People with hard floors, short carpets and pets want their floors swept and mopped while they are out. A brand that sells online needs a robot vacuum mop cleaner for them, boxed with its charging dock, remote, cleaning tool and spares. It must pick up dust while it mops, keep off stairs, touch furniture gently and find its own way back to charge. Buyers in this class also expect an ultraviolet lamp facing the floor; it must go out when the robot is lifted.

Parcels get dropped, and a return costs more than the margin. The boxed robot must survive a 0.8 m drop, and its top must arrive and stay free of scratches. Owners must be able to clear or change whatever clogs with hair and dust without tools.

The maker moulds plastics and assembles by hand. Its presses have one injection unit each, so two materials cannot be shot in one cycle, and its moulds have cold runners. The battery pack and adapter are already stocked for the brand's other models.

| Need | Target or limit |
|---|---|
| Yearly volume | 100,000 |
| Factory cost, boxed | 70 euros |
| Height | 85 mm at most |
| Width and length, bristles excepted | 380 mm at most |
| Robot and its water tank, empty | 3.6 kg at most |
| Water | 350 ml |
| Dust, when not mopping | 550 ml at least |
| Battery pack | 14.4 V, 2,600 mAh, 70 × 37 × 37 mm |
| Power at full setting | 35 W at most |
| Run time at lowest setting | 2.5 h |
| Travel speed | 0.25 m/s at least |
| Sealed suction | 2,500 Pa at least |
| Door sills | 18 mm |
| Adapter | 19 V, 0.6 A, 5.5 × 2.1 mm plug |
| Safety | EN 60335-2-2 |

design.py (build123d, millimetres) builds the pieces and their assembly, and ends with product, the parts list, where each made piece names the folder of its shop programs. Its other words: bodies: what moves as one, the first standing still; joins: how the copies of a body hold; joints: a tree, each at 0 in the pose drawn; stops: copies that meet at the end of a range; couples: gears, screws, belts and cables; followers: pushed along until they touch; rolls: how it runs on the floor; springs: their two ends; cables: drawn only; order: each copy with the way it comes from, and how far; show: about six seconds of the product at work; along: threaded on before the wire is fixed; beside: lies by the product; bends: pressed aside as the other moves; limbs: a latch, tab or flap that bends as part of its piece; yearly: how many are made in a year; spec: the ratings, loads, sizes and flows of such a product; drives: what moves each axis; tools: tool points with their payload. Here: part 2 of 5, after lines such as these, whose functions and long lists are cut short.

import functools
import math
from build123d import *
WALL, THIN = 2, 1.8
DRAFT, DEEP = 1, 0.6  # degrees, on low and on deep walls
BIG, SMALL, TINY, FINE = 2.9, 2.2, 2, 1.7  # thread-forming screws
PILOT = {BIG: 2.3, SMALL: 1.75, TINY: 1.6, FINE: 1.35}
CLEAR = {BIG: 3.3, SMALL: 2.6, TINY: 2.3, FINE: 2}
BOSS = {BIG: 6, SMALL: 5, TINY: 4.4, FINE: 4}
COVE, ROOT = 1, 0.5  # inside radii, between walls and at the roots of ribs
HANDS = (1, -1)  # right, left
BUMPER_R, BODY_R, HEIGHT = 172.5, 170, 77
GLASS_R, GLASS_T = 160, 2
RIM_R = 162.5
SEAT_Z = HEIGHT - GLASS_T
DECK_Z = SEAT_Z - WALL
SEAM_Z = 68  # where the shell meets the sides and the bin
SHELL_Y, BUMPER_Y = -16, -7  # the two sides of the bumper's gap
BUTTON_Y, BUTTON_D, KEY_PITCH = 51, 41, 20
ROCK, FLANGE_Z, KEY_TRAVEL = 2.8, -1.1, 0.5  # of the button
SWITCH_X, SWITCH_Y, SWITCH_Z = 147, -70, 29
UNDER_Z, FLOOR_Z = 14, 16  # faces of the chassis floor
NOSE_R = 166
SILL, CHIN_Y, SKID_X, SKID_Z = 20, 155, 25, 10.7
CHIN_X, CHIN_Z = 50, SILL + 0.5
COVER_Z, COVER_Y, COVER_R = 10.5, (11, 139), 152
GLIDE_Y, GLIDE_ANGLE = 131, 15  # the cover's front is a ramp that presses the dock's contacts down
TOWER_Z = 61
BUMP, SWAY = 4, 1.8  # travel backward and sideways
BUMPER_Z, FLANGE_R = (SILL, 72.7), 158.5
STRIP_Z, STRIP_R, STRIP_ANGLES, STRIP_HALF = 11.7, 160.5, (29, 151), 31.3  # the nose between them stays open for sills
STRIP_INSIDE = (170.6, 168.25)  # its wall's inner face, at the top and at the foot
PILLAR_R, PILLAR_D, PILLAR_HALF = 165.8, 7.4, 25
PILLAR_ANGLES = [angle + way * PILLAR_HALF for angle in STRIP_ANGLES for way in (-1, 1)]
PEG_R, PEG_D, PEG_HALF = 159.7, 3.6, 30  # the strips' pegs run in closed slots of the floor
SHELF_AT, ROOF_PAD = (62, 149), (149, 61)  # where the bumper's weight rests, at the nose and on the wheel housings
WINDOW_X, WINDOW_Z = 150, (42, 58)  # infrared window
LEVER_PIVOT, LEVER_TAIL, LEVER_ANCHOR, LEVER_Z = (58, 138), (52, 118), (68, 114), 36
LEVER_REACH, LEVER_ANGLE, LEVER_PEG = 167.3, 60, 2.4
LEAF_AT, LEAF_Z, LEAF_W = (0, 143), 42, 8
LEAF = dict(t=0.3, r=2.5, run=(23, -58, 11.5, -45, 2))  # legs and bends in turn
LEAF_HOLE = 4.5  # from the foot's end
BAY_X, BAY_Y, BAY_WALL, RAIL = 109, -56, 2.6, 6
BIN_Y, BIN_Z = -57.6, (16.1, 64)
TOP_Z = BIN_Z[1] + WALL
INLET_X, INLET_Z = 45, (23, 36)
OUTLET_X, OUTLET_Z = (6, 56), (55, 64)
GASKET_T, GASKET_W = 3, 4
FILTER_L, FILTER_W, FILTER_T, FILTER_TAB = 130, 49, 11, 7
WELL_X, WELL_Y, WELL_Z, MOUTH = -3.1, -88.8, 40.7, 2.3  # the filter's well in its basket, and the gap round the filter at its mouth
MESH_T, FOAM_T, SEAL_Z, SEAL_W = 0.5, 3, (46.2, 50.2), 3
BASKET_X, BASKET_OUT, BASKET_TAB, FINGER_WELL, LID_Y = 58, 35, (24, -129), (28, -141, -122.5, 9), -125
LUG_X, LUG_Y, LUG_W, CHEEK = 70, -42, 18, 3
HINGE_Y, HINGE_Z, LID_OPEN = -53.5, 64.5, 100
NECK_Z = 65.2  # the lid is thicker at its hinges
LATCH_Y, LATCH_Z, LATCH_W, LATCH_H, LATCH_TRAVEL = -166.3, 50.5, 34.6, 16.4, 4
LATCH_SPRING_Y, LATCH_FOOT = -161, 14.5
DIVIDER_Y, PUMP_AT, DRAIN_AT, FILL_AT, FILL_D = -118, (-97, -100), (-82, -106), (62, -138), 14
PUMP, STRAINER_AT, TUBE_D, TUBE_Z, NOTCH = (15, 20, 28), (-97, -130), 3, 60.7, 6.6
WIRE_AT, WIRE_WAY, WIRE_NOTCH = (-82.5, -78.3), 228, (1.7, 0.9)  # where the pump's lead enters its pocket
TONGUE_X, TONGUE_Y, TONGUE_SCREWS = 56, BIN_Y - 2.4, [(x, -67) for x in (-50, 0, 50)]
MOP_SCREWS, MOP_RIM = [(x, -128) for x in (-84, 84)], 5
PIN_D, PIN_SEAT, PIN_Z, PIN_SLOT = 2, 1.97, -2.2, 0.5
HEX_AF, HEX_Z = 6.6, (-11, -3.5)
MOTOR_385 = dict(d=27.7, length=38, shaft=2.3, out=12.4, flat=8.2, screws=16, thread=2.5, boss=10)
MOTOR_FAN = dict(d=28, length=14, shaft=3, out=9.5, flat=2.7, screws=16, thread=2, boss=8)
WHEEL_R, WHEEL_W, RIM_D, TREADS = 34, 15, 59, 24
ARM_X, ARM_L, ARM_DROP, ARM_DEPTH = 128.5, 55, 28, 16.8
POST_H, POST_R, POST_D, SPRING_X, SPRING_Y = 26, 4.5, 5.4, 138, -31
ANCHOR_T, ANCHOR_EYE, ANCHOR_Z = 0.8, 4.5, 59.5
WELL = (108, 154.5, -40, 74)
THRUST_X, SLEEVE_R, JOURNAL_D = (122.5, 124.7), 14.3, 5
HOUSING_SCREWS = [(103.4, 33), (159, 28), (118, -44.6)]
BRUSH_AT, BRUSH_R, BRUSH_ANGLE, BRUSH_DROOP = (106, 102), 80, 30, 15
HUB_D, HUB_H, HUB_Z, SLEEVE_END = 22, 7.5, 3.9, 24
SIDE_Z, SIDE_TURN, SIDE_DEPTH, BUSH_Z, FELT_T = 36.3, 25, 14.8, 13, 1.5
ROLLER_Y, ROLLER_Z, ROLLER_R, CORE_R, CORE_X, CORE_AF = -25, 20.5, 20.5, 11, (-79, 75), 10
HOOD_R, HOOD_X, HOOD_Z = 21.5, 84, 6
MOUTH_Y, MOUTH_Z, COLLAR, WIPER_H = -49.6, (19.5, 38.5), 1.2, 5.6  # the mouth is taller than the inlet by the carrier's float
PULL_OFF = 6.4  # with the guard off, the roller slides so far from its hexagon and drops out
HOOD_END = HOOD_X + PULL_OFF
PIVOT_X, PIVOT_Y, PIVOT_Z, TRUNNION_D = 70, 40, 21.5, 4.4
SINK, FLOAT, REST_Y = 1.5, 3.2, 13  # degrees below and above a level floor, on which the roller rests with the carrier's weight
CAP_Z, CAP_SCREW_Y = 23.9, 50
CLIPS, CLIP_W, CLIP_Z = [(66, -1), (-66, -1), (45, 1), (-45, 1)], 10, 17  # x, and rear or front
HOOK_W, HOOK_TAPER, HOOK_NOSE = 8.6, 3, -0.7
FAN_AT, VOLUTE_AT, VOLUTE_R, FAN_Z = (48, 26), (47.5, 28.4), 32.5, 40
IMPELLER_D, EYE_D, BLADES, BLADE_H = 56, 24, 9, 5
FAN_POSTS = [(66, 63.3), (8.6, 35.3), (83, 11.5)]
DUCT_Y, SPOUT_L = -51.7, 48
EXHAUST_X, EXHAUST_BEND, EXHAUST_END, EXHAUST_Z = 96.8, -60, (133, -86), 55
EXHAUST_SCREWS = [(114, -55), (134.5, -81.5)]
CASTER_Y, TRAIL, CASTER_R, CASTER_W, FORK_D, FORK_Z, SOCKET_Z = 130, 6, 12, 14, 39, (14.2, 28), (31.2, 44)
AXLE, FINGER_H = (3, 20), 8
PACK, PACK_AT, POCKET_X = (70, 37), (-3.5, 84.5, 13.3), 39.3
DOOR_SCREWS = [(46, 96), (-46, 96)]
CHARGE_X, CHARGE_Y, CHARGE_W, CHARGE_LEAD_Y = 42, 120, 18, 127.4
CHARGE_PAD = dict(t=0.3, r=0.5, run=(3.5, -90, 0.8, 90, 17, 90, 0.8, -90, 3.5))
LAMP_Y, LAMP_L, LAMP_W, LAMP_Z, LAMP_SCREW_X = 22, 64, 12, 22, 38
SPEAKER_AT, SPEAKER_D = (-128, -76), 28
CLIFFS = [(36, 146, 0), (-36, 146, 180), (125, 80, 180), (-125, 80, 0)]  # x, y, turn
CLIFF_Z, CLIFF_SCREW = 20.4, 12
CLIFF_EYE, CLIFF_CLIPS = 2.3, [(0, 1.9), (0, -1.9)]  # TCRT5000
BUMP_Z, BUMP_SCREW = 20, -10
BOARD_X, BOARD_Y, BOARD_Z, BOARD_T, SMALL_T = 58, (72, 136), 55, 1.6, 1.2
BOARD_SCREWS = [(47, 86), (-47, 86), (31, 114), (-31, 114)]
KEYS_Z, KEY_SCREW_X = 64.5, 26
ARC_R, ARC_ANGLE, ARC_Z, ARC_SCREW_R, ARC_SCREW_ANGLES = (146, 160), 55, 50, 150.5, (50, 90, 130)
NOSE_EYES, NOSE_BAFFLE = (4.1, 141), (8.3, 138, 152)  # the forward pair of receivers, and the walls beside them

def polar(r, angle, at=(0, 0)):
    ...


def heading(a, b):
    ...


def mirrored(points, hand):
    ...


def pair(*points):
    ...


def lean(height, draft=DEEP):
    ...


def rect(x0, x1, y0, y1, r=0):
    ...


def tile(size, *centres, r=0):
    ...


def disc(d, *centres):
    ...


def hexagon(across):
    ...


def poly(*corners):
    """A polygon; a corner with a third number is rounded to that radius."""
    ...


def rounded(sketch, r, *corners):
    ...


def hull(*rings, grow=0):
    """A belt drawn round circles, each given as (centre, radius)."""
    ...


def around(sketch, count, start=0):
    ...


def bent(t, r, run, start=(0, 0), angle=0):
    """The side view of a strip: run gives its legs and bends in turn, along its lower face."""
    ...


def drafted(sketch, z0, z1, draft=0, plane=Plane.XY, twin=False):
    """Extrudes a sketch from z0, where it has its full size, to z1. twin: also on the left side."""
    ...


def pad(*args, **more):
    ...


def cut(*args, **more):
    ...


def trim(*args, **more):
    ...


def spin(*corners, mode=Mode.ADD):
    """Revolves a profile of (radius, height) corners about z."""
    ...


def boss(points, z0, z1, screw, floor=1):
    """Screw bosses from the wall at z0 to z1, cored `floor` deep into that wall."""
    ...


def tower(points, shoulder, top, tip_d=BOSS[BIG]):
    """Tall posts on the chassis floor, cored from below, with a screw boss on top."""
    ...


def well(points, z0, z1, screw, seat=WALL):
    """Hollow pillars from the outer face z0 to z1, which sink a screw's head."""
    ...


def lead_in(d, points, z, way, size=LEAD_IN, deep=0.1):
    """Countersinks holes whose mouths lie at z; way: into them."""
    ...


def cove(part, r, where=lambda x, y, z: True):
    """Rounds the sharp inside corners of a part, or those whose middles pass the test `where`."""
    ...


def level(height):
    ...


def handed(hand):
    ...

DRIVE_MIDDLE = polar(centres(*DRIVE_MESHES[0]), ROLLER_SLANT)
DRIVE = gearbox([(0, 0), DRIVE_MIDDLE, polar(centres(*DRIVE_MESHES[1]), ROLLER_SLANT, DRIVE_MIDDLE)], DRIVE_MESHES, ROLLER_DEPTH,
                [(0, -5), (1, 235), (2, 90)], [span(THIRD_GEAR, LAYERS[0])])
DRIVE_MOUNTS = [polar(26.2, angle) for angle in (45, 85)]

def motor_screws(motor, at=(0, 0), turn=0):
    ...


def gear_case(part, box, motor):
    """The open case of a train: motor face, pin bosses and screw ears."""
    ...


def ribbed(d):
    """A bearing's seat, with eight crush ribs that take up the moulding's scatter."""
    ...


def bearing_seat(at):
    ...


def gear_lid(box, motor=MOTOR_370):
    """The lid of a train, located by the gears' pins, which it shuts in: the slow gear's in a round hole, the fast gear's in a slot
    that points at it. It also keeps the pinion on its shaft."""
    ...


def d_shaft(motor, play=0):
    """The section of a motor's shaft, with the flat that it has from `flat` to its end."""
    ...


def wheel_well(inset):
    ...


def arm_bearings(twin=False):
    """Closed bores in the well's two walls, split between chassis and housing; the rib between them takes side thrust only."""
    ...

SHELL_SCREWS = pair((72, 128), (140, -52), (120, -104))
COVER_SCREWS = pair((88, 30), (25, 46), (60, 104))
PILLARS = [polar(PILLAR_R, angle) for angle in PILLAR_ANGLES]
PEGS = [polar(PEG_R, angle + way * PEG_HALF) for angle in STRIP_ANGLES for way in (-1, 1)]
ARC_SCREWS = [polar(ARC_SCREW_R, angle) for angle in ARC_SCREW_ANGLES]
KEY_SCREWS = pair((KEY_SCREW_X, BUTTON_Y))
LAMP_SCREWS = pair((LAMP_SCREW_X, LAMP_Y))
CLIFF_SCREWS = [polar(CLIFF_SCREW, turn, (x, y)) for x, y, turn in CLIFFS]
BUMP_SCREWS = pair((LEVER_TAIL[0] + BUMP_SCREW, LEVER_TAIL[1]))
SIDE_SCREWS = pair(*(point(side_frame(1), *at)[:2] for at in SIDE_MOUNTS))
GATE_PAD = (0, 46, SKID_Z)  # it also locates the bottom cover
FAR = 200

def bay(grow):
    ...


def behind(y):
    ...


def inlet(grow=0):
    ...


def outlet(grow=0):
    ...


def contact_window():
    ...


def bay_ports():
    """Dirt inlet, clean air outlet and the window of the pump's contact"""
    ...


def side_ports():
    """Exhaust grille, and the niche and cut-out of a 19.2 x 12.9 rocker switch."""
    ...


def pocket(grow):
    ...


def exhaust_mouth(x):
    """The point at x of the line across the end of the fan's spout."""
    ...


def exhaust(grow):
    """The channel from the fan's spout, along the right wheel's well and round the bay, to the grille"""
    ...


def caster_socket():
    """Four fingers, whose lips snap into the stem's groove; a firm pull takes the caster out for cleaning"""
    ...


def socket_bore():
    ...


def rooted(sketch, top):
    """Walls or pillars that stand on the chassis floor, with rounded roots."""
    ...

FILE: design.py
def make_chassis():
    caster, top = (0, CASTER_Y), PACK_AT[2] + PACK[1]
    rear, bin_side = disc(2 * BODY_R) & behind(SHELL_Y), bay(1)
    with BuildPart() as p:
        # floor, sides and bay
        pad(disc(2 * BODY_R) - (bay(0) & rect(RAIL - BAY_X, BAY_X - RAIL, -FAR, 0)), UNDER_Z, FLOOR_Z)
        room = (disc(2 * (BODY_R - BAY_WALL)) & behind(SHELL_Y - BAY_WALL)) + rect(-158, 158, -30, 0) - bay(BAY_WALL)
        pad(rear - bay(0) - room, FLOOR_Z, SEAM_Z, DEEP)
        cove(p, COVE, lambda x, y, z: y < SHELL_Y - WALL and (y > BIN_Y or not bin_side.is_inside((x, y))))  # the corners that guide the bin stay square
        # wheel wells, battery pocket and caster well
        thrust = rect(THRUST_X[0] - 0.2, THRUST_X[1] + 0.1, ARM_L, WELL[3] - 1)
        box = rect(129.6, WELL[1] - 1, WELL[2] + 1, -23.1) - rect(131.6, WELL[1], WELL[2], -25.3)  # ties the spring's tower to the well's walls
        pad(wheel_well(0) - wheel_well(2.2) + thrust + box, FLOOR_Z, WHEEL_R, DEEP, twin=True)
        pad(pocket(1.9), FLOOR_Z, top + 1.9, DEEP)
        cut(pocket(0), UNDER_Z, top, DEEP)
        pad(disc(FORK_D + 7.4, caster), FLOOR_Z, SOCKET_Z[0] + WALL, DEEP)
        cut(disc(FORK_D + 3.4, caster), UNDER_Z, SOCKET_Z[0], DEEP)
        cove(p, COVE, level(SOCKET_Z[0]))
        cove(p, ROOT, lambda x, y, z: y > WELL[2] - 1 and abs(x) < WELL[1] + 1)
        # the walls of the exhaust channel; the wheel's housing and the fan's spout drop into them
        walls = exhaust(2.2) - exhaust(0) - wheel_well(1) - rect(WELL[0] - 1, FAR, WELL[2] + 2.5, exhaust_mouth(WELL[0])[1] - 1) - bay(1)
        add(rooted(walls & disc(2 * BODY_R - 2), EXHAUST_Z))
        cut(wheel_well(-0.3), EXHAUST_Z, WHEEL_R, DEEP)
        cut(spout(WALL + 0.7, 0.5), EXHAUST_Z, FAN_Z - 0.4, DEEP)
        tower(EXHAUST_SCREWS, EXHAUST_Z - 7, EXHAUST_Z)
        # the floor's nose, and its openings for roller carrier, wheels and arms
        cut(rect(-FAR, FAR, SHELL_Y, FAR) - (disc(2 * NOSE_R) & disc(2 * NOSE_R + 3.4, (0, -BUMP))), UNDER_Z, FLOOR_Z)
        cut(rect(-FAR, FAR, 0, FAR) - (disc(2 * NOSE_R) & disc(2 * NOSE_R + 3.4, (0, -BUMP))), FLOOR_Z, FLOOR_Z + ROOT)
        roller = rect(-105, HOOD_END + 4, BAY_Y + BAY_WALL, 3) + rect(-105, 2 - HOOD_X, 0, 8)
        cut(roller, UNDER_Z, FLOOR_Z)
        cut(roller, FLOOR_Z, FLOOR_Z + COVE, -DEEP)
        pad(rect(-INLET_X - 9, INLET_X + 9, BAY_Y, BAY_Y + BAY_WALL), UNDER_Z, SKID_Z, DEEP)  # the wiper slides down onto it
        cut(poly((110.6, -37.4, 1.5), (129.5, -37.4), (129.5, -23), (150.5, -23), (150.5, 57), (148, 60), (127.8, 60), (127.8, 41.5), (110.6, 41.5)),
            UNDER_Z, FLOOR_Z + ROOT, twin=True)
        for places, d in ((PILLARS, PILLAR_D), (PEGS, PEG_D)):  # the bumper's guides, stops and rests
            for x, y in places:
                ends = [(x, y - 0.2), (x + SWAY, y - BUMP / 2), (x, y + 0.2 - BUMP), (x - SWAY, y - BUMP / 2)]
                cut(hull(*((at, d / 2 + 0.2) for at in ends)), UNDER_Z, FLOOR_Z)
        pad(disc(3.6, *pair(SHELF_AT)), FLOOR_Z, BUMPER_Z[0] - 0.05, DRAFT)
        # the ramp and skids that lift the nose over a sill
        cut(rect(-FAR, FAR, CHIN_Y, FAR), UNDER_Z, FLOOR_Z)
        chin = poly((CHIN_Y - 1, UNDER_Z), (CHIN_Y, UNDER_Z), (NOSE_R, CHIN_Z), (NOSE_R, CHIN_Z + 2.3), (CHIN_Y - 0.5, FLOOR_Z), (CHIN_Y - 1, FLOOR_Z))
        add(drafted(chin, -CHIN_X, CHIN_X, plane=Plane.YZ)[0] & drafted(disc(2 * (BUMPER_R - WALL - 0.6), (0, -BUMP)), UNDER_Z, HEIGHT)[0])
        skid = drafted(poly((CHIN_Y, UNDER_Z), (CHIN_Y - 8, SKID_Z), (CHIN_Y - 15.2, SKID_Z), (CHIN_Y - 15.4, UNDER_Z)), -FAR, FAR, plane=Plane.YZ)[0]
        add([skid & side for side in drafted(tile((WALL, 40), (SKID_X, CHIN_Y)), UNDER_Z, 0, DRAFT, twin=True)])
        # the switch's niche, the ports, and room for the bin's hinges
        pad(rect(SWITCH_X - WALL, FAR, SWITCH_Y - 10.6, SWITCH_Y + 10.6) & disc(2 * BODY_R - 2), FLOOR_Z, SWITCH_Z + 14, DEEP)
        add(bay_ports() + side_ports(), mode=Mode.SUBTRACT)
        cut(rect(LUG_X - LUG_W / 2 - 0.6, LUG_X + LUG_W / 2 + 0.6, BAY_Y - 8, BAY_Y + 5), SEAM_Z, HINGE_Z - 4.2, DRAFT, twin=True)
        # bearings, spring towers and bosses of the wheel wells
        arm_bearings(twin=True)
        pad(rect(SPRING_X - 1.2, SPRING_X + 1.2, WELL[2] + 1, -24), FLOOR_Z, WHEEL_R, DEEP, twin=True)
        pad(rect(SPRING_X - 1, SPRING_X + 1, WELL[2] + 2.8, -23.4), WHEEL_R, ANCHOR_Z - 6, DEEP, twin=True)
        boss(pair(*HOUSING_SCREWS), FLOOR_Z, WHEEL_R, BIG, -3)
        tower(pair((SPRING_X, SPRING_Y)), ANCHOR_Z - 6, ANCHOR_Z)
        # the pack's stop, the caster's socket and the leaf spring's seat
        pad(rect(PACK_AT[0] + PACK[0] / 2 + 0.2, POCKET_X + 0.6, PACK_AT[1] + 6, PACK_AT[1] + 8), top, FLOOR_Z + 4, DEEP)
        cut(rect(25, 38.4, 66, 77.5, 1.5), top, top + 1.9)  # passes the pack's plug
        add(caster_socket())
        add(socket_bore(), mode=Mode.SUBTRACT)
        boss([LEAF_AT], SOCKET_Z[0] + WALL, LEAF_Z, BIG)
        pad(tile((1.5, 5), *pair((LEAF_W / 2 + 0.8, LEAF_AT[1] + 5.5))), SOCKET_Z[0] + WALL, LEAF_Z + 1.5, DEEP)  # keep the leaf spring straight
        # saddles of the carrier
        cheeks = tile((3, 12), (PIVOT_X - 3.6, PIVOT_Y), (PIVOT_X + 3.6, PIVOT_Y))
        pad(cheeks, FLOOR_Z, CAP_Z, DRAFT, twin=True)
        cut(hull(((PIVOT_Y, PIVOT_Z), TRUNNION_D / 2 + 0.1), ((PIVOT_Y, PIVOT_Z + 9), TRUNNION_D / 2 + 0.3)), PIVOT_X - 6, PIVOT_X + 6, 0, Plane.YZ, True)
        pad(tile((8, 2), (PIVOT_X, REST_Y)), FLOOR_Z, PIVOT_Z - 3 - lean(PIVOT_Y - REST_Y + 1, SINK), twin=True)
        boss(pair((PIVOT_X, CAP_SCREW_Y)), FLOOR_Z, CAP_Z, BIG)
        # posts and bosses
        add(rooted(disc(11.2, *SHELL_SCREWS), TOWER_Z))
        cut(disc(7.6, *SHELL_SCREWS), UNDER_Z, TOWER_Z - WALL, DEEP)
        cut(disc(CLEAR[BIG], *SHELL_SCREWS), TOWER_Z - WALL, TOWER_Z)
        tower(BOARD_SCREWS, BOARD_Z - 7, BOARD_Z)
        tower(pair(LEVER_PIVOT), LEVER_Z - 0.1, LEVER_Z + 5.1, 5.3)
        pad(disc(4.4, *pair(LEVER_ANCHOR)), FLOOR_Z, LEVER_Z + 3, DEEP)
        pad(disc(LEVER_PEG, *pair(LEVER_ANCHOR)), LEVER_Z + 3, LEVER_Z + 9, DEEP)
        boss(SIDE_SCREWS, FLOOR_Z, SIDE_Z - WALL, BIG, -3)
        boss(FAN_POSTS, FLOOR_Z, FAN_Z - 2, BIG, -3)
        boss(LAMP_SCREWS, FLOOR_Z, LAMP_Z, SMALL)
        boss(CLIFF_SCREWS, FLOOR_Z, CLIFF_Z, SMALL, WALL)
        boss(BUMP_SCREWS, FLOOR_Z, BUMP_Z, SMALL, WALL)
        pad(tile((1.5, 12), *pair((LEVER_TAIL[0] + 9.5, LEVER_TAIL[1]))), FLOOR_Z, BUMP_Z, DRAFT)
        pad(tile((5, 1.5), *((LEVER_TAIL[0] + 4, LEVER_TAIL[1] + 8.85 * way) for way in (1, -1))), FLOOR_Z, BUMP_Z + SMALL_T, DRAFT, twin=True)
        pad(disc(BOSS[SMALL] + 0.2, *COVER_SCREWS, *DOOR_SCREWS), FLOOR_Z, FLOOR_Z + 7, DRAFT)
        cut(disc(PILOT[SMALL], *COVER_SCREWS, *DOOR_SCREWS), UNDER_Z, FLOOR_Z + 7, 0.55)
        pad(disc(SPEAKER_D + 3.6, SPEAKER_AT) - disc(SPEAKER_D + 0.1, SPEAKER_AT), FLOOR_Z, FLOOR_Z + 3)
        pad(tile((9, 2), *pair((CHARGE_X, CHARGE_Y - 11.8), (CHARGE_X, CHARGE_Y + 11.8))), UNDER_Z, COVER_Z + THIN + CHARGE_PAD["t"])
        pad(disc(4.5, GATE_PAD[:2]), UNDER_Z, GATE_PAD[2], DRAFT)
        # openings in the floor
        sound = [SPEAKER_AT, *(polar(7, 60 * k, SPEAKER_AT) for k in range(6))]
        cut(disc(10.8, *pair(BRUSH_AT)) + tile((14.3, 9.3), *(c[:2] for c in CLIFFS), r=1.5) + disc(2.5, *sound)
            + tile((LAMP_L + 0.6, LAMP_W + 0.6), (0, LAMP_Y), r=2) + tile((8, 5.6), *pair((CHARGE_X, CHARGE_LEAD_Y - 0.4)), r=1), UNDER_Z, FLOOR_Z)
    return p.part


def make_top_shell():
    skirt, low = BODY_R - 0.6, SEAM_Z + 0.2
    with BuildPart() as p:
        spin((RIM_R - 1, DECK_Z), (RIM_R - 1, HEIGHT), (skirt - 0.15, HEIGHT, 1.5), (skirt, low), (RIM_R - 1, low))
        trim(behind(SHELL_Y), low, HEIGHT, DRAFT)
        channel = spin((0, low), (skirt - WALL, low), (skirt - WALL - 0.12, SEAT_Z, 0.5), (0, SEAT_Z), mode=Mode.PRIVATE)
        add(channel & drafted(behind(SHELL_Y - WALL), low, HEIGHT, DRAFT)[0], mode=Mode.SUBTRACT)
        pad(disc(2 * RIM_R), DECK_Z, HEIGHT, DRAFT)
        cut(disc(2 * GLASS_R + 1), HEIGHT, SEAT_Z)
        cut(disc(BUTTON_D + 0.5, (0, BUTTON_Y)), DECK_Z, SEAT_Z)
        # the thicker bed of the glass, the button's pivots, ribs that keep the bin down, and bosses
        pad(disc(2 * FLANGE_R - 2 * BUMP - 2) - disc(BUTTON_D + 6, (0, BUTTON_Y)), DECK_Z, SEAT_Z - BAY_WALL)
        pad(around(rect(1, 100, -0.6, 0.6), 8, 22.5) - disc(BUTTON_D + 6, (0, BUTTON_Y)), DECK_Z, DECK_Z - 1.8)
        cut(tile((3, 1.8), *pair((BUTTON_D / 2 + 0.4, BUTTON_Y))), DECK_Z, DECK_Z + 0.85)
        pad(rect(LUG_X - 0.7, LUG_X + 0.7, -150, BAY_Y + 2), DECK_Z, low, DRAFT, twin=True)
        pad((disc(272) - disc(269.6)) & behind(55), DECK_Z, DECK_Z - 2)
        boss(SHELL_SCREWS, DECK_Z, TOWER_Z, BIG, 0.6)
        boss(ARC_SCREWS, DECK_Z, ARC_Z, SMALL, -2)
        boss(KEY_SCREWS, DECK_Z, KEYS_Z + BOARD_T, SMALL, 0.6)
        x, y0, y1 = NOSE_BAFFLE  # a divider and two cheeks give the forward receivers a left and a right field
        pad(tile((1.6, y1 - y0), *((k * x, (y0 + y1) / 2) for k in (-1, 1))) + rect(-0.8, 0.8, y0, ARC_SCREW_R - 1.5), DECK_Z, ARC_Z + 0.3, DEEP)
        pad(disc(4.6), DECK_Z, ARC_Z, DRAFT)  # the middle post, through which it is filled
    return p.part


def make_glass():
    with BuildPart() as p:
        pad(disc(2 * GLASS_R), 0, GLASS_T)
        chamfer(p.edges().group_by(Axis.Z)[-1], 0.5)
        cut(disc(BUTTON_D + 1, (0, BUTTON_Y)), 0, GLASS_T)
    return p.part


KEY_PLACES = [(0, KEY_PITCH / 2), (0, -KEY_PITCH / 2)]
TACT_H = 4.3


def make_button():
    """The island rocks on two legs, onto the home key or the power key, until its flange meets the deck; z = 0 is the deck's underside."""
    r, top, board_top = BUTTON_D / 2, HEIGHT - DECK_Z, KEYS_Z + BOARD_T - DECK_Z
    with BuildPart() as p:
        spin((0, top), (r - 0.1, top, 0.6), (r, FLANGE_Z), (r + 2, FLANGE_Z), (r + 2, FLANGE_Z - 1.2), (r - 1.5, FLANGE_Z - 1.2), (r - 1.6, top - 1.5, COVE), (0, top - 1.5))
        # posts, legs and pivots
        pad(disc(2.6, *KEY_PLACES), top - 1.5, board_top + TACT_H + 0.07, DRAFT)
        pad(tile((2, 1.4), *pair((r, 0))), FLANGE_Z - 1.2, board_top + 0.05, DRAFT)
        pad(tile((1.6, 1.4), *pair((r + 0.7, 0))), FLANGE_Z, 0.75, DRAFT)
    return p.part


def cover_outline(inset):
    plate = rect(inset - 104, 104 - inset, COVER_Y[0] + inset, COVER_Y[1] - inset, 5 - inset) & disc(2 * (COVER_R - inset))
    return plate - disc(FORK_D + 3.6 + 2 * inset, (0, CASTER_Y)) - disc(HUB_D + 12 + 2 * inset, *pair(BRUSH_AT)) - disc(14 + 2 * inset, *SHELL_SCREWS)


def door_outline(grow):
    return tile((104 + 2 * grow, PACK[1] + 5 + 2 * grow), (0, PACK_AT[1]), r=4 + grow)


def make_bottom_cover():
    inner = COVER_Z + THIN
    with BuildPart() as p:
        pad(cover_outline(0), UNDER_Z, COVER_Z, 12)
        cut((cover_outline(THIN) & behind(GLIDE_Y)) + tile((CHARGE_W + 1.2, 28.4), *pair((CHARGE_X, CHARGE_Y))), UNDER_Z, inner, 12)
        cut(poly((GLIDE_Y, COVER_Z), polar(10, GLIDE_ANGLE, (GLIDE_Y, COVER_Z)), (GLIDE_Y + 10, COVER_Z)), -FAR, FAR, plane=Plane.YZ)
        well(COVER_SCREWS, COVER_Z, UNDER_Z, SMALL, 1.4)
        cut(door_outline(0.3) + tile((LAMP_L + 0.6, LAMP_W + 0.6), (0, LAMP_Y), r=2) + tile((CHARGE_W + 0.3, 19.4), *pair((CHARGE_X, CHARGE_Y)))
            + disc(4.8, GATE_PAD[:2]), COVER_Z, inner)
    return p.part


def make_battery_door():
    with BuildPart() as p:
        pad(door_outline(0), UNDER_Z, COVER_Z, DRAFT)
        cut(door_outline(-1.6), UNDER_Z, COVER_Z + THIN)
        well(DOOR_SCREWS, COVER_Z, UNDER_Z, SMALL, 1.4)
    return p.part


def make_battery_foam():
    with BuildPart() as p:
        pad(tile((60, 20), r=2), 0, 1.5)
    return p.part


def make_charging_pad():
    t, r, run = CHARGE_PAD.values()
    with BuildPart() as p:
        pad(bent(t, r, run, (-run[4] / 2 - 2 * r - t - run[0], 2 * r + t + run[2])), -CHARGE_W / 2, CHARGE_W / 2, plane=Plane.XZ)
    return p.part


def make_board_cover():
    rings, low, top = [(at, 7.5) for at in BOARD_SCREWS], BOARD_Z + BOARD_T, SEAM_Z
    with BuildPart() as p:
        pad(hull(*rings), top - 4, top, 3)
        cut(hull(*rings, grow=-1.3), top - 4, top - 1.3, 3)
        pad(disc(8.6, *BOARD_SCREWS), top - 1, low, DEEP)
        cut(disc(6.2, *BOARD_SCREWS), top, low + 1.3, DEEP)
        cut(disc(CLEAR[BIG], *BOARD_SCREWS), low, top)
        cut(tile((2, 18), *((6 * k, 99) for k in range(-4, 5)), r=0.8), top - 1.3, top)  # vents
        cut(rect(12, 38.5, BOARD_Y[0], 90, 2), top, top - 4, DRAFT)  # the plugs of battery and switch
    return p.part


def make_cliff_hood():
    """Opaque, with an open channel each for emitter and receiver"""
    with BuildPart() as p:
        pad(tile((16, 11), r=2.3), CLIFF_Z, FLOOR_Z, DRAFT)
        pad(tile((14, 9), r=1.5), FLOOR_Z, UNDER_Z - 1)
        cut(tile((11.4, 6.6), r=0.6), CLIFF_Z, CLIFF_Z - 5.6, DRAFT)
        cut(disc(3.4, *pair((CLIFF_EYE, 0))), UNDER_Z - 1, CLIFF_Z)
    return p.part


# ======== Bumper


def bumper_r(z):
    return BUMPER_R - lean(z - BUMPER_Z[0])


def bumper_window():
    """The opening of the infrared window"""
    return drafted(rect(-WINDOW_X, WINDOW_X, *WINDOW_Z), -FAR, -60, 0, Plane.XZ)[0]


def make_bumper():
    low, top = BUMPER_Z
    with BuildPart() as p:
        spin((FLANGE_R, top), (bumper_r(top), top, 3.5), (BUMPER_R, low), (BUMPER_R - WALL, low), (bumper_r(top) - WALL, top - WALL, 1.5), (FLANGE_R + 0.2, top - WALL))
        trim(rect(-FAR, FAR, BUMPER_Y, FAR), low, top, DEEP)
        add(bumper_window(), mode=Mode.SUBTRACT)
        for angle in PILLAR_ANGLES:
            pad(Rot(0, 0, angle) * (disc(BOSS[SMALL], (PILLAR_R, 0)) + rect(PILLAR_R, BUMPER_R - 1.2, -0.8, 0.8)), low + 9, low, DEEP)
        cut(disc(PILOT[SMALL], *PILLARS), low, low + 9, 0.55)
        x, y = SHELF_AT  # shelves that glide on two studs of the floor
        pad(rect(x - 5, x + 5, y - 2, FAR) & disc(2 * BUMPER_R - WALL), low, low + WALL, twin=True)
    return p.part


def make_bumper_window():
    low, top = WINDOW_Z[0] + 0.1, WINDOW_Z[1] - 0.1
    lap, back = WALL + 0.02, WALL + 1.6
    section = [(0, low), (0, top), (lap, top), (lap, top + 2), (back - 0.4, top + 2), (back, low), (back - 0.1, low - 2), (lap, low - 2), (lap, low)]
    with BuildPart() as p:
        spin(*((bumper_r(z) - depth, z) for depth, z in section))
        trim(poly(*pair((WINDOW_X - 0.1, low - 2))[::-1], *pair((WINDOW_X - 0.35, top + 2))), 0, -FAR, plane=Plane.XZ)
        trim(rect(-FAR, FAR, 81, FAR), low - 2, top + 2, DEEP)
    return p.part


def make_bumper_strip():  # about +x
    top, outer, foot = BUMPER_Z[0], BUMPER_R - 0.1, BUMPER_R - 3.2
    pillars, pegs = ([polar(r, way * half) for way in (-1, 1)] for r, half in ((PILLAR_R, PILLAR_HALF), (PEG_R, PEG_HALF)))
    with BuildPart() as p:
        spin((STRIP_R, STRIP_Z), (foot, STRIP_Z, 1), (outer, top), (STRIP_INSIDE[0], top), (STRIP_INSIDE[1], STRIP_Z + WALL), (STRIP_R + 0.2, STRIP_Z + WALL))
        trim(poly((0, 0), polar(2 * FAR, -STRIP_HALF), polar(2 * FAR, STRIP_HALF)), top, STRIP_Z, DRAFT)
        pad(disc(PILLAR_D, *pillars), STRIP_Z + WALL, top, DEEP)
        pad(disc(PEG_D + 2.4, *pegs), STRIP_Z + WALL, STRIP_Z)
        pad(disc(PEG_D, *pegs), STRIP_Z + WALL, FLOOR_Z + 1, DEEP)
        pad(disc(PEG_D - 0.1, *pegs), FLOOR_Z + 1, FLOOR_Z + 1.6, 35)
        cut(disc(4.8, *pillars), STRIP_Z, top - WALL, DEEP)
        cut(disc(CLEAR[SMALL], *pillars), STRIP_Z, top)
    return p.part


def bump_lever(hand):
    tip, tail = [(x - LEVER_PIVOT[0], y - LEVER_PIVOT[1]) for x, y in (polar(LEVER_REACH, LEVER_ANGLE), LEVER_TAIL)]
    with BuildPart() as p:
        pad(hull(((0, 0), 3.6), (tip, 3)) + hull(((0, 0), 3.4), (tail, 2.6)) + disc(8.6), 0, 2.4)
        pad(disc(8.5), 2.4, 5)
        pad(tile((3, 1.6), tail), 0, -9, DRAFT)  # the vane that breaks the beam
        pad(disc(LEVER_PEG, tail), 2.4, 9, DEEP)
        cut(disc(5.5), 0, 5)
        handed(hand)
    return p.part


def make_right_bump_lever():
    return bump_lever(1)


def make_left_bump_lever():
    return bump_lever(-1)


def make_leaf_spring():
    with BuildPart() as p:
        pad(bent(**LEAF, start=(-LEAF_HOLE, 0)), -LEAF_W / 2, LEAF_W / 2, plane=Plane.YZ)
        cut(disc(CLEAR[BIG]), -1, 1)
    return p.part


# ======== Caster


def fork_bores():
    return drafted(disc(AXLE[0] - 0.02, (-TRAIL, CASTER_R)), CASTER_W / 2 - 0.5, FORK_D / 2 + 1, 0, Plane.YZ, True)


FORK_GAP = CASTER_W / 2 + 0.45


def fork_window():
    """Lets the wheel through the skirt."""
    return drafted(rect(0.1 - FORK_GAP, FORK_GAP - 0.1, -FORK_D / 2 - 2, -8), FORK_Z[0], FORK_Z[1] - 4.5, 3)[0]


def make_caster_fork():
    low, top = FORK_Z
    cheeks = tile((AXLE[1] / 2 - FORK_GAP, FORK_D), *pair((AXLE[1] / 4 + FORK_GAP / 2, 0)))
    skid = drafted(poly((16.4, low), (2, 3.5, 4), (-TRAIL - 4, 3.5, 4), (-TRAIL - 9, low)), -FAR, FAR, plane=Plane.YZ)[0]
    with BuildPart() as p:
        spin((0, top), (FORK_D / 2 - lean(top - low), top, 2), (FORK_D / 2, low), (0, low))
        cut(disc(FORK_D - 2 * WALL) - cheeks, low, top - WALL, DEEP)
        cove(p, COVE)
        add(fork_window(), mode=Mode.SUBTRACT)
        add([skid & cheek for cheek in drafted(cheeks, low, 0, DEEP)])  # they ride up a sill until the wheel takes over
        pad(disc(8.4), top, SOCKET_Z[0] - 0.1)
        cove(p, COVE, level(top))
        cut(disc(STEM["d"] + 0.1), top - WALL, SOCKET_Z[0])
        lead_in(STEM["d"] + 0.1, [(0, 0)], top - WALL, 1, 0.3)
        add(fork_bores(), mode=Mode.SUBTRACT)
    return p.part


def make_caster_wheel():
    half = CASTER_W / 2
    with BuildPart() as p:
        with BuildSketch(Plane.XZ):
            with BuildLine():
                ThreePointArc((CASTER_R - 1.3, -half), (CASTER_R, 0), (CASTER_R - 1.3, half))
                Polyline((CASTER_R - 1.3, half), (1.7, half), (1.7, -half), (CASTER_R - 1.3, -half))
            make_face()
        revolve(axis=Axis.Z)
        for way in (1, -1):
            cut(disc(2 * CASTER_R - 5.6) - disc(6.6), way * half, way * 1.1, DRAFT)
        cove(p, COVE)
    return p.part


STEM = dict(d=4, head=(7, 1.2), groove=(3.2, SOCKET_Z[1] - 1.5 - FORK_Z[1] + WALL, 1.5), length=20.5)


def make_caster_stem():
    r, (head, high), (neck, z, wide), end = STEM["d"] / 2, STEM["head"], STEM["groove"], STEM["length"]
    with BuildPart() as p:
        spin((0, -high), (head / 2, -high, 0.4), (head / 2, 0), (r, 0), (r, z), (neck / 2, z), (neck / 2, z + wide), (r, z + wide), (r, end - 0.3), (r - 0.3, end), (0, end))
    return p.part


# ======== Roller and carrier

HOOD_MOUNTS = [(ROLLER_Y - u, ROLLER_Z + v) for u, v in DRIVE_MOUNTS]
STOP_RIB_Y = -32


def arch(r):
    """The hood's section: round over the roller, with legs that spread for draft."""
    return hull(((ROLLER_Y, ROLLER_Z), r), ((ROLLER_Y, ROLLER_Z - 40), r + 0.7)) & rect(-FAR, FAR, HOOD_Z, FAR)


def hood_bores():
    """The gear case's spigot, its clocking boss and its two screws."""
    clock = (ROLLER_Y - DRIVE_MIDDLE[0], ROLLER_Z + DRIVE_MIDDLE[1])
    return [*drafted(disc(19.8, (ROLLER_Y, ROLLER_Z)) + disc(5.2, clock), -HOOD_X - 3, 1 - HOOD_X, 0, Plane.YZ),
            *drafted(disc(PILOT[BIG], *HOOD_MOUNTS), -HOOD_X - 3, 7 - HOOD_X, 0.55, Plane.YZ)]


def clip_y(way, out):
    return ROLLER_Y + way * (HOOD_R + WALL + 1.5 + out)


def mouth(grow):
    return rect(-INLET_X - grow, INLET_X + grow, MOUTH_Z[0] - grow, MOUTH_Z[1] + grow, 2 + grow)


def mouth_bore():
    return drafted(mouth(0), 2 - MOUTH_Y, -MOUTH_Y - 3.5, DEEP, Plane.XZ)


def make_carrier():
    outer, a = HOOD_R + WALL - 0.1, math.radians(FLOAT)
    stop_z = PIVOT_Z + (OUTLET_Z[0] - WALL - PIVOT_Z - (PIVOT_Y - STOP_RIB_Y + 1) * math.sin(a)) / math.cos(a)
    with BuildPart() as p:
        pad(arch(outer), -HOOD_X - WALL, HOOD_END + 3, plane=Plane.YZ)
        trim(rect(-FAR, HOOD_END + WALL, -FAR, FAR), HOOD_Z, HEIGHT, DEEP)
        for y, z in HOOD_MOUNTS:
            mount = drafted(hull(((y, z), 3), ((y, z - 9), 3.2)), -HOOD_X - WALL, 0, plane=Plane.YZ)[0]
            add(mount & drafted(rect(-FAR, 9.2 - HOOD_X, -FAR, FAR), HOOD_Z, HEIGHT, DRAFT)[0])
        # spout, its flange, and the collar that carries the wiper
        pad(rect(-INLET_X - WALL - 0.5, INLET_X + WALL + 0.5, MOUTH_Y + 1, ROLLER_Y), HOOD_Z, MOUTH_Z[1] + WALL + 0.2, DEEP)
        pad(rect(-INLET_X - 5, INLET_X + 5, MOUTH_Y + 0.2, MOUTH_Y + 3), HOOD_Z, MOUTH_Z[1] + 4, DEEP)
        pad(mouth(3), -MOUTH_Y - 1, -MOUTH_Y, plane=Plane.XZ)
        pad(mouth(COLLAR), -MOUTH_Y, 1.6 - MOUTH_Y, plane=Plane.XZ)
        for x, way in CLIPS:
            pad(rect(x - CLIP_W / 2, x + CLIP_W / 2, clip_y(way, -2.5), clip_y(way, 0)), HOOD_Z, CLIP_Z, DEEP)
        pad(tile((12, 2), (30, STOP_RIB_Y)), ROLLER_Z + 20, stop_z, DRAFT)  # upper stop
        # arms and trunnions
        for half, end, top in ((1.9, PIVOT_Y + 3.5, CAP_Z - 0.5), (2.3, PIVOT_Y - 7, CAP_Z + 1.9)):
            for z in (PIVOT_Z - 3, top):
                pad(rect(PIVOT_X - half, PIVOT_X + half, ROLLER_Y + HOOD_R - 1, end), PIVOT_Z, z, 4, twin=True)
        pad(disc(TRUNNION_D, (PIVOT_Y, PIVOT_Z)), PIVOT_X - 5.5, PIVOT_X + 5.5, 0, Plane.YZ, True)
        room = drafted(arch(HOOD_R), -FAR, FAR, plane=Plane.YZ)[0] & drafted(rect(-HOOD_X, HOOD_END, -FAR, FAR), HOOD_Z, HEIGHT, DEEP)[0]
        add(room, mode=Mode.SUBTRACT)
        cut(rect(-INLET_X - 0.5, INLET_X + 0.5, MOUTH_Y + 2.2, ROLLER_Y), HOOD_Z, MOUTH_Z[1] + 0.2, DEEP)
        add(hood_bores() + mouth_bore(), mode=Mode.SUBTRACT)
    return p.part


LIP_Y, LIP_T, LIP_TABS, LIP_TAB_W = ROLLER_Y - 18.5, 1.5, [32 * k for k in range(-2, 3)], 14


def make_roller_guard():
    low = HOOD_Z - WALL
    with BuildPart() as p:
        pad(rect(0.3 - HOOD_X - WALL, HOOD_END + WALL, clip_y(-1, 2.4), clip_y(1, 4), 3), HOOD_Z, low, 20)
        cut(tile((sum(map(abs, CORE_X)) + 5, 30), (sum(CORE_X) / 2, ROLLER_Y), r=3), low, HOOD_Z)
        for x, way in CLIPS:
            cut(rect(x - CLIP_W / 2, x + CLIP_W / 2, clip_y(way, -1.4), clip_y(way, 0.25)), HOOD_Z, low, -2)
            root, nose = (0.1, 0.1) if way > 0 else (-0.15, 0.65)  # square in front, where rugs catch; behind, a pull lets it go
            hook = [(0.25, HOOD_Z), (0.1, CLIP_Z + root), (HOOK_NOSE, CLIP_Z + nose), (HOOK_NOSE, CLIP_Z + 1.05), (0.4, CLIP_Z + 3.5), (1.3, CLIP_Z + 3.5), (1.7, HOOD_Z)]
            add(drafted(poly(*((clip_y(way, out), z) for out, z in hook)), -FAR, FAR, plane=Plane.YZ)[0]
                & drafted(tile((HOOK_W, FAR), (x, ROLLER_Y)), HOOD_Z, HEIGHT, HOOK_TAPER)[0])
        cut(tile((LIP_TAB_W + 0.2, LIP_T + 0.1), *((x, LIP_Y) for x in LIP_TABS)), low, HOOD_Z)
        pad(tile((PULL_OFF - 0.6, 1.8), *((HOOD_X + PULL_OFF / 2 - 0.7, ROLLER_Y + 8 * way) for way in (1, -1))), HOOD_Z, ROLLER_Z, DRAFT)  # back the bearing block
    return p.part


def make_guard_lip():
    """y is the height over the floor. Its barbed tabs are pulled through the guard."""
    neck, under, barb = LIP_TAB_W / 2, HOOD_Z - WALL, HOOD_Z + 0.05
    side = [(neck, under), (neck, barb), (neck + 0.7, barb), (neck + 0.7, barb + 1), (neck - 0.5, barb + 3)]
    tabs = [corner for x in LIP_TABS for corner in [*((x - u, v) for u, v in side), *((x + u, v) for u, v in reversed(side))]]
    with BuildPart() as p:
        pad(poly((75, under), (75, 0.4), (-75, 0.4), (-75, under), *tabs), -LIP_T / 2, LIP_T / 2)
    return p.part


def make_pivot_cap():
    with BuildPart() as p:
        pad(rect(-6, 6, PIVOT_Y - 6 - CAP_SCREW_Y, 4, 2) - disc(CLEAR[BIG]), 0, WALL)
        pad(tile((4, 1.6), (0, PIVOT_Y + 5 - CAP_SCREW_Y)), 0, -2)  # keys it between the saddle's cheeks
    return p.part


def make_roller_case():
    with BuildPart() as p:
        gear_case(p, DRIVE, MOTOR_385)
        bearing_seat((0, 0))
        pad(hull(*((at, 3.8) for at in DRIVE_MOUNTS), ((0, 0), 13)) - hull(*DRIVE["rings"], grow=-1) - disc(CLEAR[BIG], *DRIVE_MOUNTS), 0, WALL)
    return p.part


def make_roller_lid():
    with BuildPart() as p:
        gear_lid(DRIVE, MOTOR_385)
    return p.part


CORE_L = CORE_X[1] - CORE_X[0]


def tee(play=0):
    return rect(7.2 + play, 9.4 - play, play - 2, 2 - play)


def core_section():
    return disc(2 * CORE_R) - hexagon(CORE_AF) - around(tee() + rect(9, CORE_R + 1, -1.2, 1.2), 4)


def blade_section():
    return tee(0.2) + poly((9, -1), (CORE_R, -1), (ROLLER_R, -0.5), (ROLLER_R, 0.5), (CORE_R, 1), (9, 1))


def make_roller_core():
    with BuildPart() as p:
        extrude(core_section(), CORE_L, dir=(0, 0, 1))
    return p.part


def make_roller_blade():
    with BuildPart() as p:
        extrude(blade_section(), CORE_L, dir=(0, 0, 1))
    return p.part


def make_bristle_strip():
    """Tufts on a T-shaped backing, leaning in a chevron that sweeps toward the middle."""
    count, tufts = 22, []
    for k in range(count):
        tip = polar(ROLLER_R - 0.2, 44 * abs(2 * k / (count - 1) - 1) - 22)
        z = (k + 0.5) * CORE_L / count
        tufts += drafted(poly((CORE_R + 0.3, -0.9), (tip[0], tip[1] - 1.3), (tip[0], tip[1] + 1.3), (CORE_R + 0.3, 0.9)), z - 2.4, z + 2.4)
    with BuildPart() as p:
        pad(tee(0.2) + rect(9, CORE_R + 0.6, -1, 1), 0, CORE_L)
        add(tufts)
        trim(disc(2 * ROLLER_R), 0, CORE_L)
    return p.part


def roller_cap():
    """A flange that shuts the core's slots, on a plug that points along +z."""
    pad(disc(26), -WALL, 0)
    pad(hexagon(CORE_AF + 0.08), 0, 5)
    pad(hexagon(CORE_AF - 0.1), 5, 10, 2)


def make_drive_cap():
    with BuildPart() as p:
        roller_cap()
        cut(hexagon(HEX_AF + 0.25), -WALL, 10, DEEP)
        lead_in(HEX_AF + 0.6, [(0, 0)], -WALL, 1, deep=0.4)
    return p.part


END_Z = WALL + 0.6  # from the core's end to the idle bearing


def make_idle_cap():
    with BuildPart() as p:
        roller_cap()
        spin((0, -WALL), (2.7, -WALL), (2.7, -END_Z), (2.04, -END_Z), (2.04, -END_Z - 3.7), (1.7, -END_Z - 4), (0, -END_Z - 4))
        cut(disc(6.8), 10, 0.3, DRAFT)
        cut(disc(1.6), 1, -END_Z - 2.5, DRAFT)
    return p.part


def make_bearing_block():
    """Holds the 684 bearing, 4 x 9 x 4, whose seat starts at z = 0; the guard keeps it in the hood."""
    with BuildPart() as p:
        pad(Pos(-ROLLER_Y, -ROLLER_Z) * arch(HOOD_R - 0.15), 4, 4 + THIN)
        pad(disc(12.6), 4, 0, DRAFT)
        cut(ribbed(9), 0, 4)
        cut(disc(7), 4, 4.6)
    return p.part


def make_inlet_gasket():
    with BuildPart() as p:
        pad(Pos(0, -sum(INLET_Z) / 2) * (inlet(GASKET_W) - inlet()), 0, GASKET_T)
    return p.part

def make_inlet_wiper():
    """A flared lip, stretched onto the carrier's collar. The bay's wall bends it back by 1.7, more than the carrier's float draws it off; suction presses it on."""
    bore, foot, flare = COLLAR - 0.15, 1.6, 35
    spread = lean(WIPER_H - foot, flare)
    with BuildPart() as p:
        pad(mouth(bore + 1.6), 0, foot)
        pad(mouth(bore + 0.7 + spread), WIPER_H, foot, flare)
        cut(mouth(bore + spread), WIPER_H, foot, flare)
        cut(mouth(bore), 0, foot)
    return p.part


def make_outlet_gasket():
    with BuildPart() as p:
        pad(Pos(-sum(OUTLET_X) / 2, -sum(OUTLET_Z) / 2) * (outlet(GASKET_W - 0.5) - outlet()), 0, GASKET_T)
    return p.part


# ======== Fan

DUCT_Z = OUTLET_Z[0] - WALL
IMPELLER_Z = FAN_Z + 4.2


def spout(grow, beyond=0):
    return Pos(*VOLUTE_AT) * Rot(0, 0, -45) * rect(0, SPOUT_L + beyond, VOLUTE_R - 12 - grow, VOLUTE_R + grow)


def volute(grow, beyond=0):
    return disc(2 * (VOLUTE_R + grow), VOLUTE_AT) + spout(grow, beyond)


def duct(grow, beyond=0):
    end = [((x, DUCT_Y - 12), 3 + grow) for x in (OUTLET_X[0] - 0.5, OUTLET_X[1] - 4)]
    return hull((FAN_AT, 16 + grow), *end) & rect(-FAR, FAR, DUCT_Y - beyond, FAR)


def make_fan_housing():
    with BuildPart() as p:
        pad(volute(WALL + 0.15), FAN_Z, DUCT_Z, DEEP)
        for at in FAN_POSTS:
            pad(hull((at, 5.6), (polar(VOLUTE_R - 7, heading(VOLUTE_AT, at), VOLUTE_AT), 8)), FAN_Z, FAN_Z + WALL)
        cut(volute(0, 2), DUCT_Z, FAN_Z + WALL, DRAFT)
        cove(p, COVE, lambda x, y, z: abs(z - FAN_Z - WALL) < 0.01 and volute(1).is_inside((x, y)))
        cut(disc(6, *FAN_POSTS) + disc(MOTOR_FAN["boss"] + 0.1, FAN_AT) + disc(2.3, *motor_screws(MOTOR_FAN, FAN_AT)), FAN_Z, FAN_Z + WALL)
    return p.part


def make_fan_cover():
    """The volute's cover, which is also the floor of the suction duct."""
    with BuildPart() as p:
        pad(volute(WALL), DUCT_Z, OUTLET_Z[0])
        pad(duct(WALL), DUCT_Z, OUTLET_Z[1], DEEP)
        cut(duct(0, 2), OUTLET_Z[1], OUTLET_Z[0], DEEP)
        cove(p, COVE, lambda x, y, z: abs(z - OUTLET_Z[0]) < 0.01 and duct(1).is_inside((x, y)))
        pad(disc(2 * VOLUTE_R - 0.2, VOLUTE_AT) - disc(2 * VOLUTE_R - 2.6, VOLUTE_AT), DUCT_Z, DUCT_Z - 1)  # locates it for welding
        cut(disc(EYE_D + 3.4, FAN_AT), DUCT_Z, OUTLET_Z[0])
    return p.part


def make_duct_lid():
    with BuildPart() as p:
        pad(duct(WALL - 0.1), OUTLET_Z[1], OUTLET_Z[1] + WALL)
        pad(duct(-0.1, -2) - duct(-1.3), OUTLET_Z[1], OUTLET_Z[1] - 1)
    return p.part


def make_exhaust_lid():
    def inside(gap):
        return (exhaust(-gap) & disc(2 * (BODY_R - BAY_WALL - gap))) - bay(BAY_WALL + gap)
    eaves = exhaust(1.8) - rect(WELL[0], FAR, WELL[2] - 0.2, FAR) - spout(9, 0.4)
    plate = ((eaves + disc(11, *EXHAUST_SCREWS)) & disc(2 * (BODY_R - BAY_WALL))) - bay(BAY_WALL)
    with BuildPart() as p:
        pad(rounded(plate, COVE, (BAY_X, -FAR)), EXHAUST_Z, EXHAUST_Z + THIN)
        pad((inside(0.1) - inside(1.4)) & rect(0, FAR, EXHAUST_BEND - 10, 5), EXHAUST_Z, EXHAUST_Z - 3)  # lips that locate and stiffen it
        cut(disc(CLEAR[BIG], *EXHAUST_SCREWS) + disc(11, *SHELL_SCREWS), EXHAUST_Z, EXHAUST_Z + THIN)
    return p.part


BLADE_PIP = polar(20, 33)


def make_impeller():
    with BuildSketch() as blade:
        with BuildLine():
            arc = ThreePointArc(polar(EYE_D / 2, 0), BLADE_PIP, polar(IMPELLER_D / 2 - 0.7, 55))  # curved back, for clockwise running
        SlotArc(arc, 1.1)
    with BuildPart() as p:
        spin((0, -1.5), (3.2, -1.5), (3.3, 0), (IMPELLER_D / 2 + 1, 0), (IMPELLER_D / 2 + 1, 1.2), (4.6, 1.2), (2.8, 5.3), (0, 5.3))
        pad(around(blade.sketch, BLADES), 1.2, 1.2 + BLADE_H, DEEP)
        cove(p, ROOT)
        trim(disc(IMPELLER_D), -1.5, 1.2 + BLADE_H)
        pad(around(disc(0.9, BLADE_PIP), BLADES), 1.2 + BLADE_H, 1.8 + BLADE_H, DRAFT)  # locate the shroud for welding
        cut(d_shaft(MOTOR_FAN, -0.03), -1.5, 5.3)
        lead_in(MOTOR_FAN["shaft"], [(0, 0)], -1.5, 1, 0.3, 0.7)
    return p.part


def make_impeller_shroud():
    eye = EYE_D / 2
    with BuildPart() as p:
        spin((eye, 0), (IMPELLER_D / 2, 0), (IMPELLER_D / 2, 1.2), (eye + 1.2, 1.2, ROOT), (eye + 1.2, 4.2), (eye, 4.2))
        pad(disc(IMPELLER_D - 1) - disc(IMPELLER_D - 5), 1.2, 1.8)  # stock for balancing on its motor to G6.3, before the cover goes on
        cut(around(disc(1, BLADE_PIP), BLADES), 0, 0.7, DRAFT)
    return p.part


# ======== Bin and tank


def bin_outline(inset):
    return bay(-0.1 - inset) & behind(BIN_Y - inset) & disc(2 * (BODY_R - inset))


def tub_ports(tank):
    """Through the front wall"""
    return drafted(inlet() + contact_window() if tank else inlet(), -BIN_Y - 1, 3.2 - BIN_Y, 0, Plane.XZ)


def latch_window():
    return drafted(rect(-LATCH_W / 2 - 0.5, LATCH_W / 2 + 0.5, -FAR, LATCH_Y + 1), BIN_Z[1], LATCH_Z - LATCH_H / 2 - LATCH_TRAVEL, DEEP)


def spout_notch():
    """For the basket's spout"""
    return drafted(rect(OUTLET_X[0] - WALL - 0.1, OUTLET_X[1] + WALL + 0.1, BIN_Y - 3, 0), BIN_Z[1], OUTLET_Z[0] - WALL, DEEP)


def tub(part, dividers=None):
    low, top = BIN_Z
    pad(bin_outline(0), top, low, DEEP)
    cut(bin_outline(WALL), top, low + WALL, DEEP)
    side = LATCH_W / 2 + 2.2
    pad((rect(-side - 2.4, side + 2.4, -FAR, LATCH_Y + 11.7) - rect(-side, side, -FAR, LATCH_Y + 9.3)) & disc(2 * BODY_R - 2), low + WALL, top, DEEP)
    if dividers:
        pad(dividers & bin_outline(1), low + WALL, top, DEEP)
    cove(part, COVE, lambda x, y, z: abs(x) > side + 1 or y > LATCH_Y + 10 or z < low + WALL + 1)  # the latch runs in the square corners of its shaft
    add(latch_window() + spout_notch(), mode=Mode.SUBTRACT)
    pad(disc(3.7, (0, LATCH_SPRING_Y)), low + WALL, low + 6, DRAFT)


def make_bin_tub():
    with BuildPart() as p:
        tub(p)
        add(tub_ports(False), mode=Mode.SUBTRACT)
    return p.part


def make_tank_tub():
    low, top = BIN_Z
    with BuildPart() as p:
        # 350 ml of water behind the divider and along the right, dust in the middle, and the pump's dry pocket on the left
        wing = [(77.4, DIVIDER_Y - 1), (77.4, -84.6), (90.6, -72.8), (89, -71), (75, -83.5), (75, DIVIDER_Y - 1)]
        tub(p, rect(-FAR, 77.4, DIVIDER_Y - 2.4, DIVIDER_Y) + [poly(*mirrored(wing, hand)) for hand in HANDS])
        cut(tile((NOTCH, 6), (PUMP_AT[0], DIVIDER_Y - 1)), top, top - NOTCH, DEEP)
        cut(hull(*((polar(reach, WIRE_WAY, WIRE_AT), WIRE_NOTCH[0] / 2) for reach in (-2, 2))), top, top - WIRE_NOTCH[1], DRAFT)  # the lead fills it, bedded in sealant
        pad(tile((PUMP[0] + 3.2, PUMP[1] + 3.2), PUMP_AT, r=4.6) - tile((PUMP[0] + 0.2, PUMP[1] + 0.2), PUMP_AT, r=3.1), low + WALL, low + 5)
        pad((disc(11, STRAINER_AT) - disc(8.15, STRAINER_AT)) & bin_outline(1), low + WALL, low + 3.5)
        cut(disc(TUBE_D + 0.1, DRAIN_AT), low, low + WALL)
        pad(disc(BOSS[SMALL], *TONGUE_SCREWS, *MOP_SCREWS), low + WALL, low + 6.2, DRAFT)
        cut(disc(PILOT[SMALL], *TONGUE_SCREWS, *MOP_SCREWS), low, low + 5.1, 0.55)
        add(tub_ports(True), mode=Mode.SUBTRACT)
    return p.part


def filter_well(grow, tab=False):
    """The filter's outline, grown; tab: with room for its tab."""
    return rect(WELL_X - FILTER_L / 2 - grow, (-WELL_X if tab else WELL_X) + FILTER_L / 2 + grow, WELL_Y - FILTER_W / 2 - grow, WELL_Y + FILTER_W / 2 + grow, 2 + grow)


def hinge_bores(d):
    return drafted(disc(d, (HINGE_Y, HINGE_Z)), LUG_X + LUG_W / 2 + 1, LUG_X - LUG_W / 2 - 1, 0, Plane.YZ, True)


def well_port():
    return drafted(rect(*OUTLET_X, OUTLET_Z[0], OUTLET_Z[1] - 1.2, 1), -BIN_Y - 1, 5 - BIN_Y, 0, Plane.XZ)


def lid_neck(grow):
    half = LUG_W / 2 - CHEEK - 0.3 + grow
    return rect(LUG_X - 11 - grow, LUG_X + 8 + grow, HINGE_Y - 17 - grow, HINGE_Y - 5.5 + grow) + rect(LUG_X - half, LUG_X + half, HINGE_Y - 6, HINGE_Y - 2.5)


def basket_tab(grow):
    return rect(-BASKET_TAB[0] / 2 - grow, BASKET_TAB[0] / 2 + grow, BASKET_TAB[1] - grow, WELL_Y - FILTER_W / 2 - MOUTH - 0.1 + grow, 1 + grow)


def tub_top():
    low = BIN_Z[1]
    pad(bin_outline(0), low, SEAM_Z, DEEP)
    cut(disc(2 * (BODY_R - WALL)), SEAM_Z, TOP_Z)
    rim = disc(2 * BODY_R) - disc(2 * (BODY_R - WALL))
    pad(rim & rect(-LATCH_W / 2 - 0.3, LATCH_W / 2 + 0.3, -FAR, 0), low, LATCH_Z + LATCH_H / 2 + 0.3, DRAFT)
    cut(rect(-7.3, 7.3, LATCH_Y - 1.1, LATCH_Y + 3.9), low, TOP_Z)
    pad((bin_outline(2.15) - bin_outline(3.4)) & rect(25, FAR, -FAR, DIVIDER_Y - 5), low, low - WALL, twin=True)  # locates it for welding
    # a well for the finger that lifts lid and basket, and the basket's opening, flush with the roof, through which the dust is tipped out
    half, y0, y1, deep = FINGER_WELL
    pad(rect(-half - 1.6, half + 1.6, y0 - 1.6, y1 + 1.6, 5.6), low, TOP_Z - deep - 1.6, DRAFT)
    cut(rect(-half, half, y0, y1, 4), TOP_Z, TOP_Z - deep, DRAFT)
    cut(filter_well(MOUTH + WALL + 0.2, True) + rect(-BASKET_X - 0.2, BASKET_X + 0.2, WELL_Y, BIN_Y + 1), low, TOP_Z)
    # the lugs that carry the lid and locate the front
    cheeks = [(LUG_X + way * (LUG_W - CHEEK) / 2, HINGE_Y - 0.2) for way in (1, -1)]
    pad(tile((CHEEK, 7.4), *cheeks), low, low + 3, twin=True)
    pad(tile((CHEEK, 7.4), *cheeks), low, low - 3, twin=True)
    pad(tile((CHEEK, 2), *((x, BIN_Y) for x, _ in cheeks)), low, TOP_Z, twin=True)
    pad(rect(LUG_X - LUG_W / 2, LUG_X + LUG_W / 2, HINGE_Y + 3, LUG_Y) - rect(LUG_X - LUG_W / 2 + CHEEK, LUG_X + LUG_W / 2 - CHEEK, BIN_Y, HINGE_Y + 6.5), low, TOP_Z, twin=True)
    cut(lid_neck(0.3), TOP_Z, NECK_Z - 0.1, twin=True)
    add(hinge_bores(PIN_SEAT), mode=Mode.SUBTRACT)


def make_bin_top():
    with BuildPart() as p:
        tub_top()
    return p.part


def make_tank_top():
    with BuildPart() as p:
        tub_top()
        cut(disc(FILL_D, FILL_AT), BIN_Z[1], TOP_Z)
    return p.part


FILTER_AT = (WELL_X, WELL_Y, WELL_Z + MESH_T + FOAM_T - 0.1)
SKIRT, SKIRT_H = MOUTH - 2.2, 3


LID_HEEL = polar(6, LID_OPEN - 133.6, (HINGE_Y, HINGE_Z))  # meets the front wall when the lid is open


def make_filter_lid():
    axis, top, half = (HINGE_Y, HINGE_Z), TOP_Z + 1.7, LUG_W / 2 - CHEEK - 0.3
    knuckle = disc(6.4, axis) + poly((HINGE_Y - 3.2, HINGE_Z), (HINGE_Y - 3.1, TOP_Z), (HINGE_Y - 6, TOP_Z), (HINGE_Y - 6, top), (HINGE_Y, top), axis)
    with BuildPart() as p:
        pad(rect(-LUG_X - 8, LUG_X + 8, LID_Y, HINGE_Y - 5, 2) - basket_tab(0.3), TOP_Z, top)
        pad(filter_well(SKIRT + 0.04, True) - filter_well(SKIRT - 1.3, True), TOP_Z, NECK_Z - SKIRT_H, DEEP)  # carries the seal
        feet = [(WELL_X + way * (FILTER_L / 2 - 1), WELL_Y - 7) for way in (-1, 1)]
        pad(tile((1.7, 18), *feet), TOP_Z, FILTER_AT[2] + FILTER_T, DRAFT)  # hold the filter down
        cove(p, ROOT, level(TOP_Z))
        pad(lid_neck(0), TOP_Z, NECK_Z, twin=True)
        pad(knuckle + poly(polar(3, 30, axis), LID_HEEL, polar(3, -80, axis)), LUG_X - half, LUG_X + half, 0, Plane.YZ, True)
        add(hinge_bores(PIN_D + 0.3), mode=Mode.SUBTRACT)
    return p.part


def make_latch():
    """z points out of the rear face, y up. A finger in the frame pushes the hook down."""
    side, top = LATCH_W / 2 + 2, BIN_Z[1] - LATCH_Z
    with BuildPart() as p:
        pad(rect(-side, side, -LATCH_FOOT, top), 0, -WALL)
        pad(tile((LATCH_W, LATCH_H), r=1.5) - tile((LATCH_W - 3.6, LATCH_H - 3.6), r=0.6), 0, 6.2, DRAFT)
        # guides, spring seat and hook
        pad(rect(side - WALL, side, -LATCH_FOOT, top), -WALL, -9, DEEP, twin=True)
        pad(rect(-4, 4, -LATCH_FOOT, WALL - LATCH_FOOT), -WALL, -8.5, DEEP)
        cove(p, ROOT)
        pad(disc(3.7, (0, LATCH_Y - LATCH_SPRING_Y)), LATCH_FOOT - 1, LATCH_FOOT + 3, plane=Plane.XZ)
        hook = poly((top - 1.5, 0.9), (top + 4.2, 0.9), (top + 7.5, 0.5), (top + 7.5, -0.2), (top + 3.9, -3.8), (top - 1.4, -3.8))
        pad(hook, -7, 7, plane=Plane.YZ)  # its slanted back draws the bin onto its gaskets
        cove(p, ROOT, lambda x, y, z: abs(x) < 1 and top - 2 < y < top)
    return p.part


def make_filter_frame():
    with BuildPart() as p:
        pad(tile((FILTER_L, FILTER_W), r=2), FILTER_T, 0, DEEP)
        cut(tile((FILTER_L - 3.6, FILTER_W - 3.6), r=0.6), 0, FILTER_T - 1.2, DEEP)
        cut(tile((FILTER_L - 5, 8), (0, 18), (0, -18)) + tile((FILTER_L - 5, 21)), FILTER_T - 1.2, FILTER_T)
        pad(rect(FILTER_L / 2 - 1, FILTER_L / 2 + FILTER_TAB, -10, 0, 0.8), FILTER_T, FILTER_T - 1.2)
    return p.part


def make_filter_pleats():
    folds, half, high = 42, FILTER_L / 2 - 1.95, FILTER_T - 1.2
    zigzag = [(half * (k / folds - 1), 0.3 if k % 2 else high - 2) for k in range(2 * folds + 1)]
    with BuildPart() as p:
        pad(poly(*zigzag, *((x, z + 2) for x, z in reversed(zigzag))), 1.9 - FILTER_W / 2, FILTER_W / 2 - 1.9, plane=Plane.XZ)
    return p.part
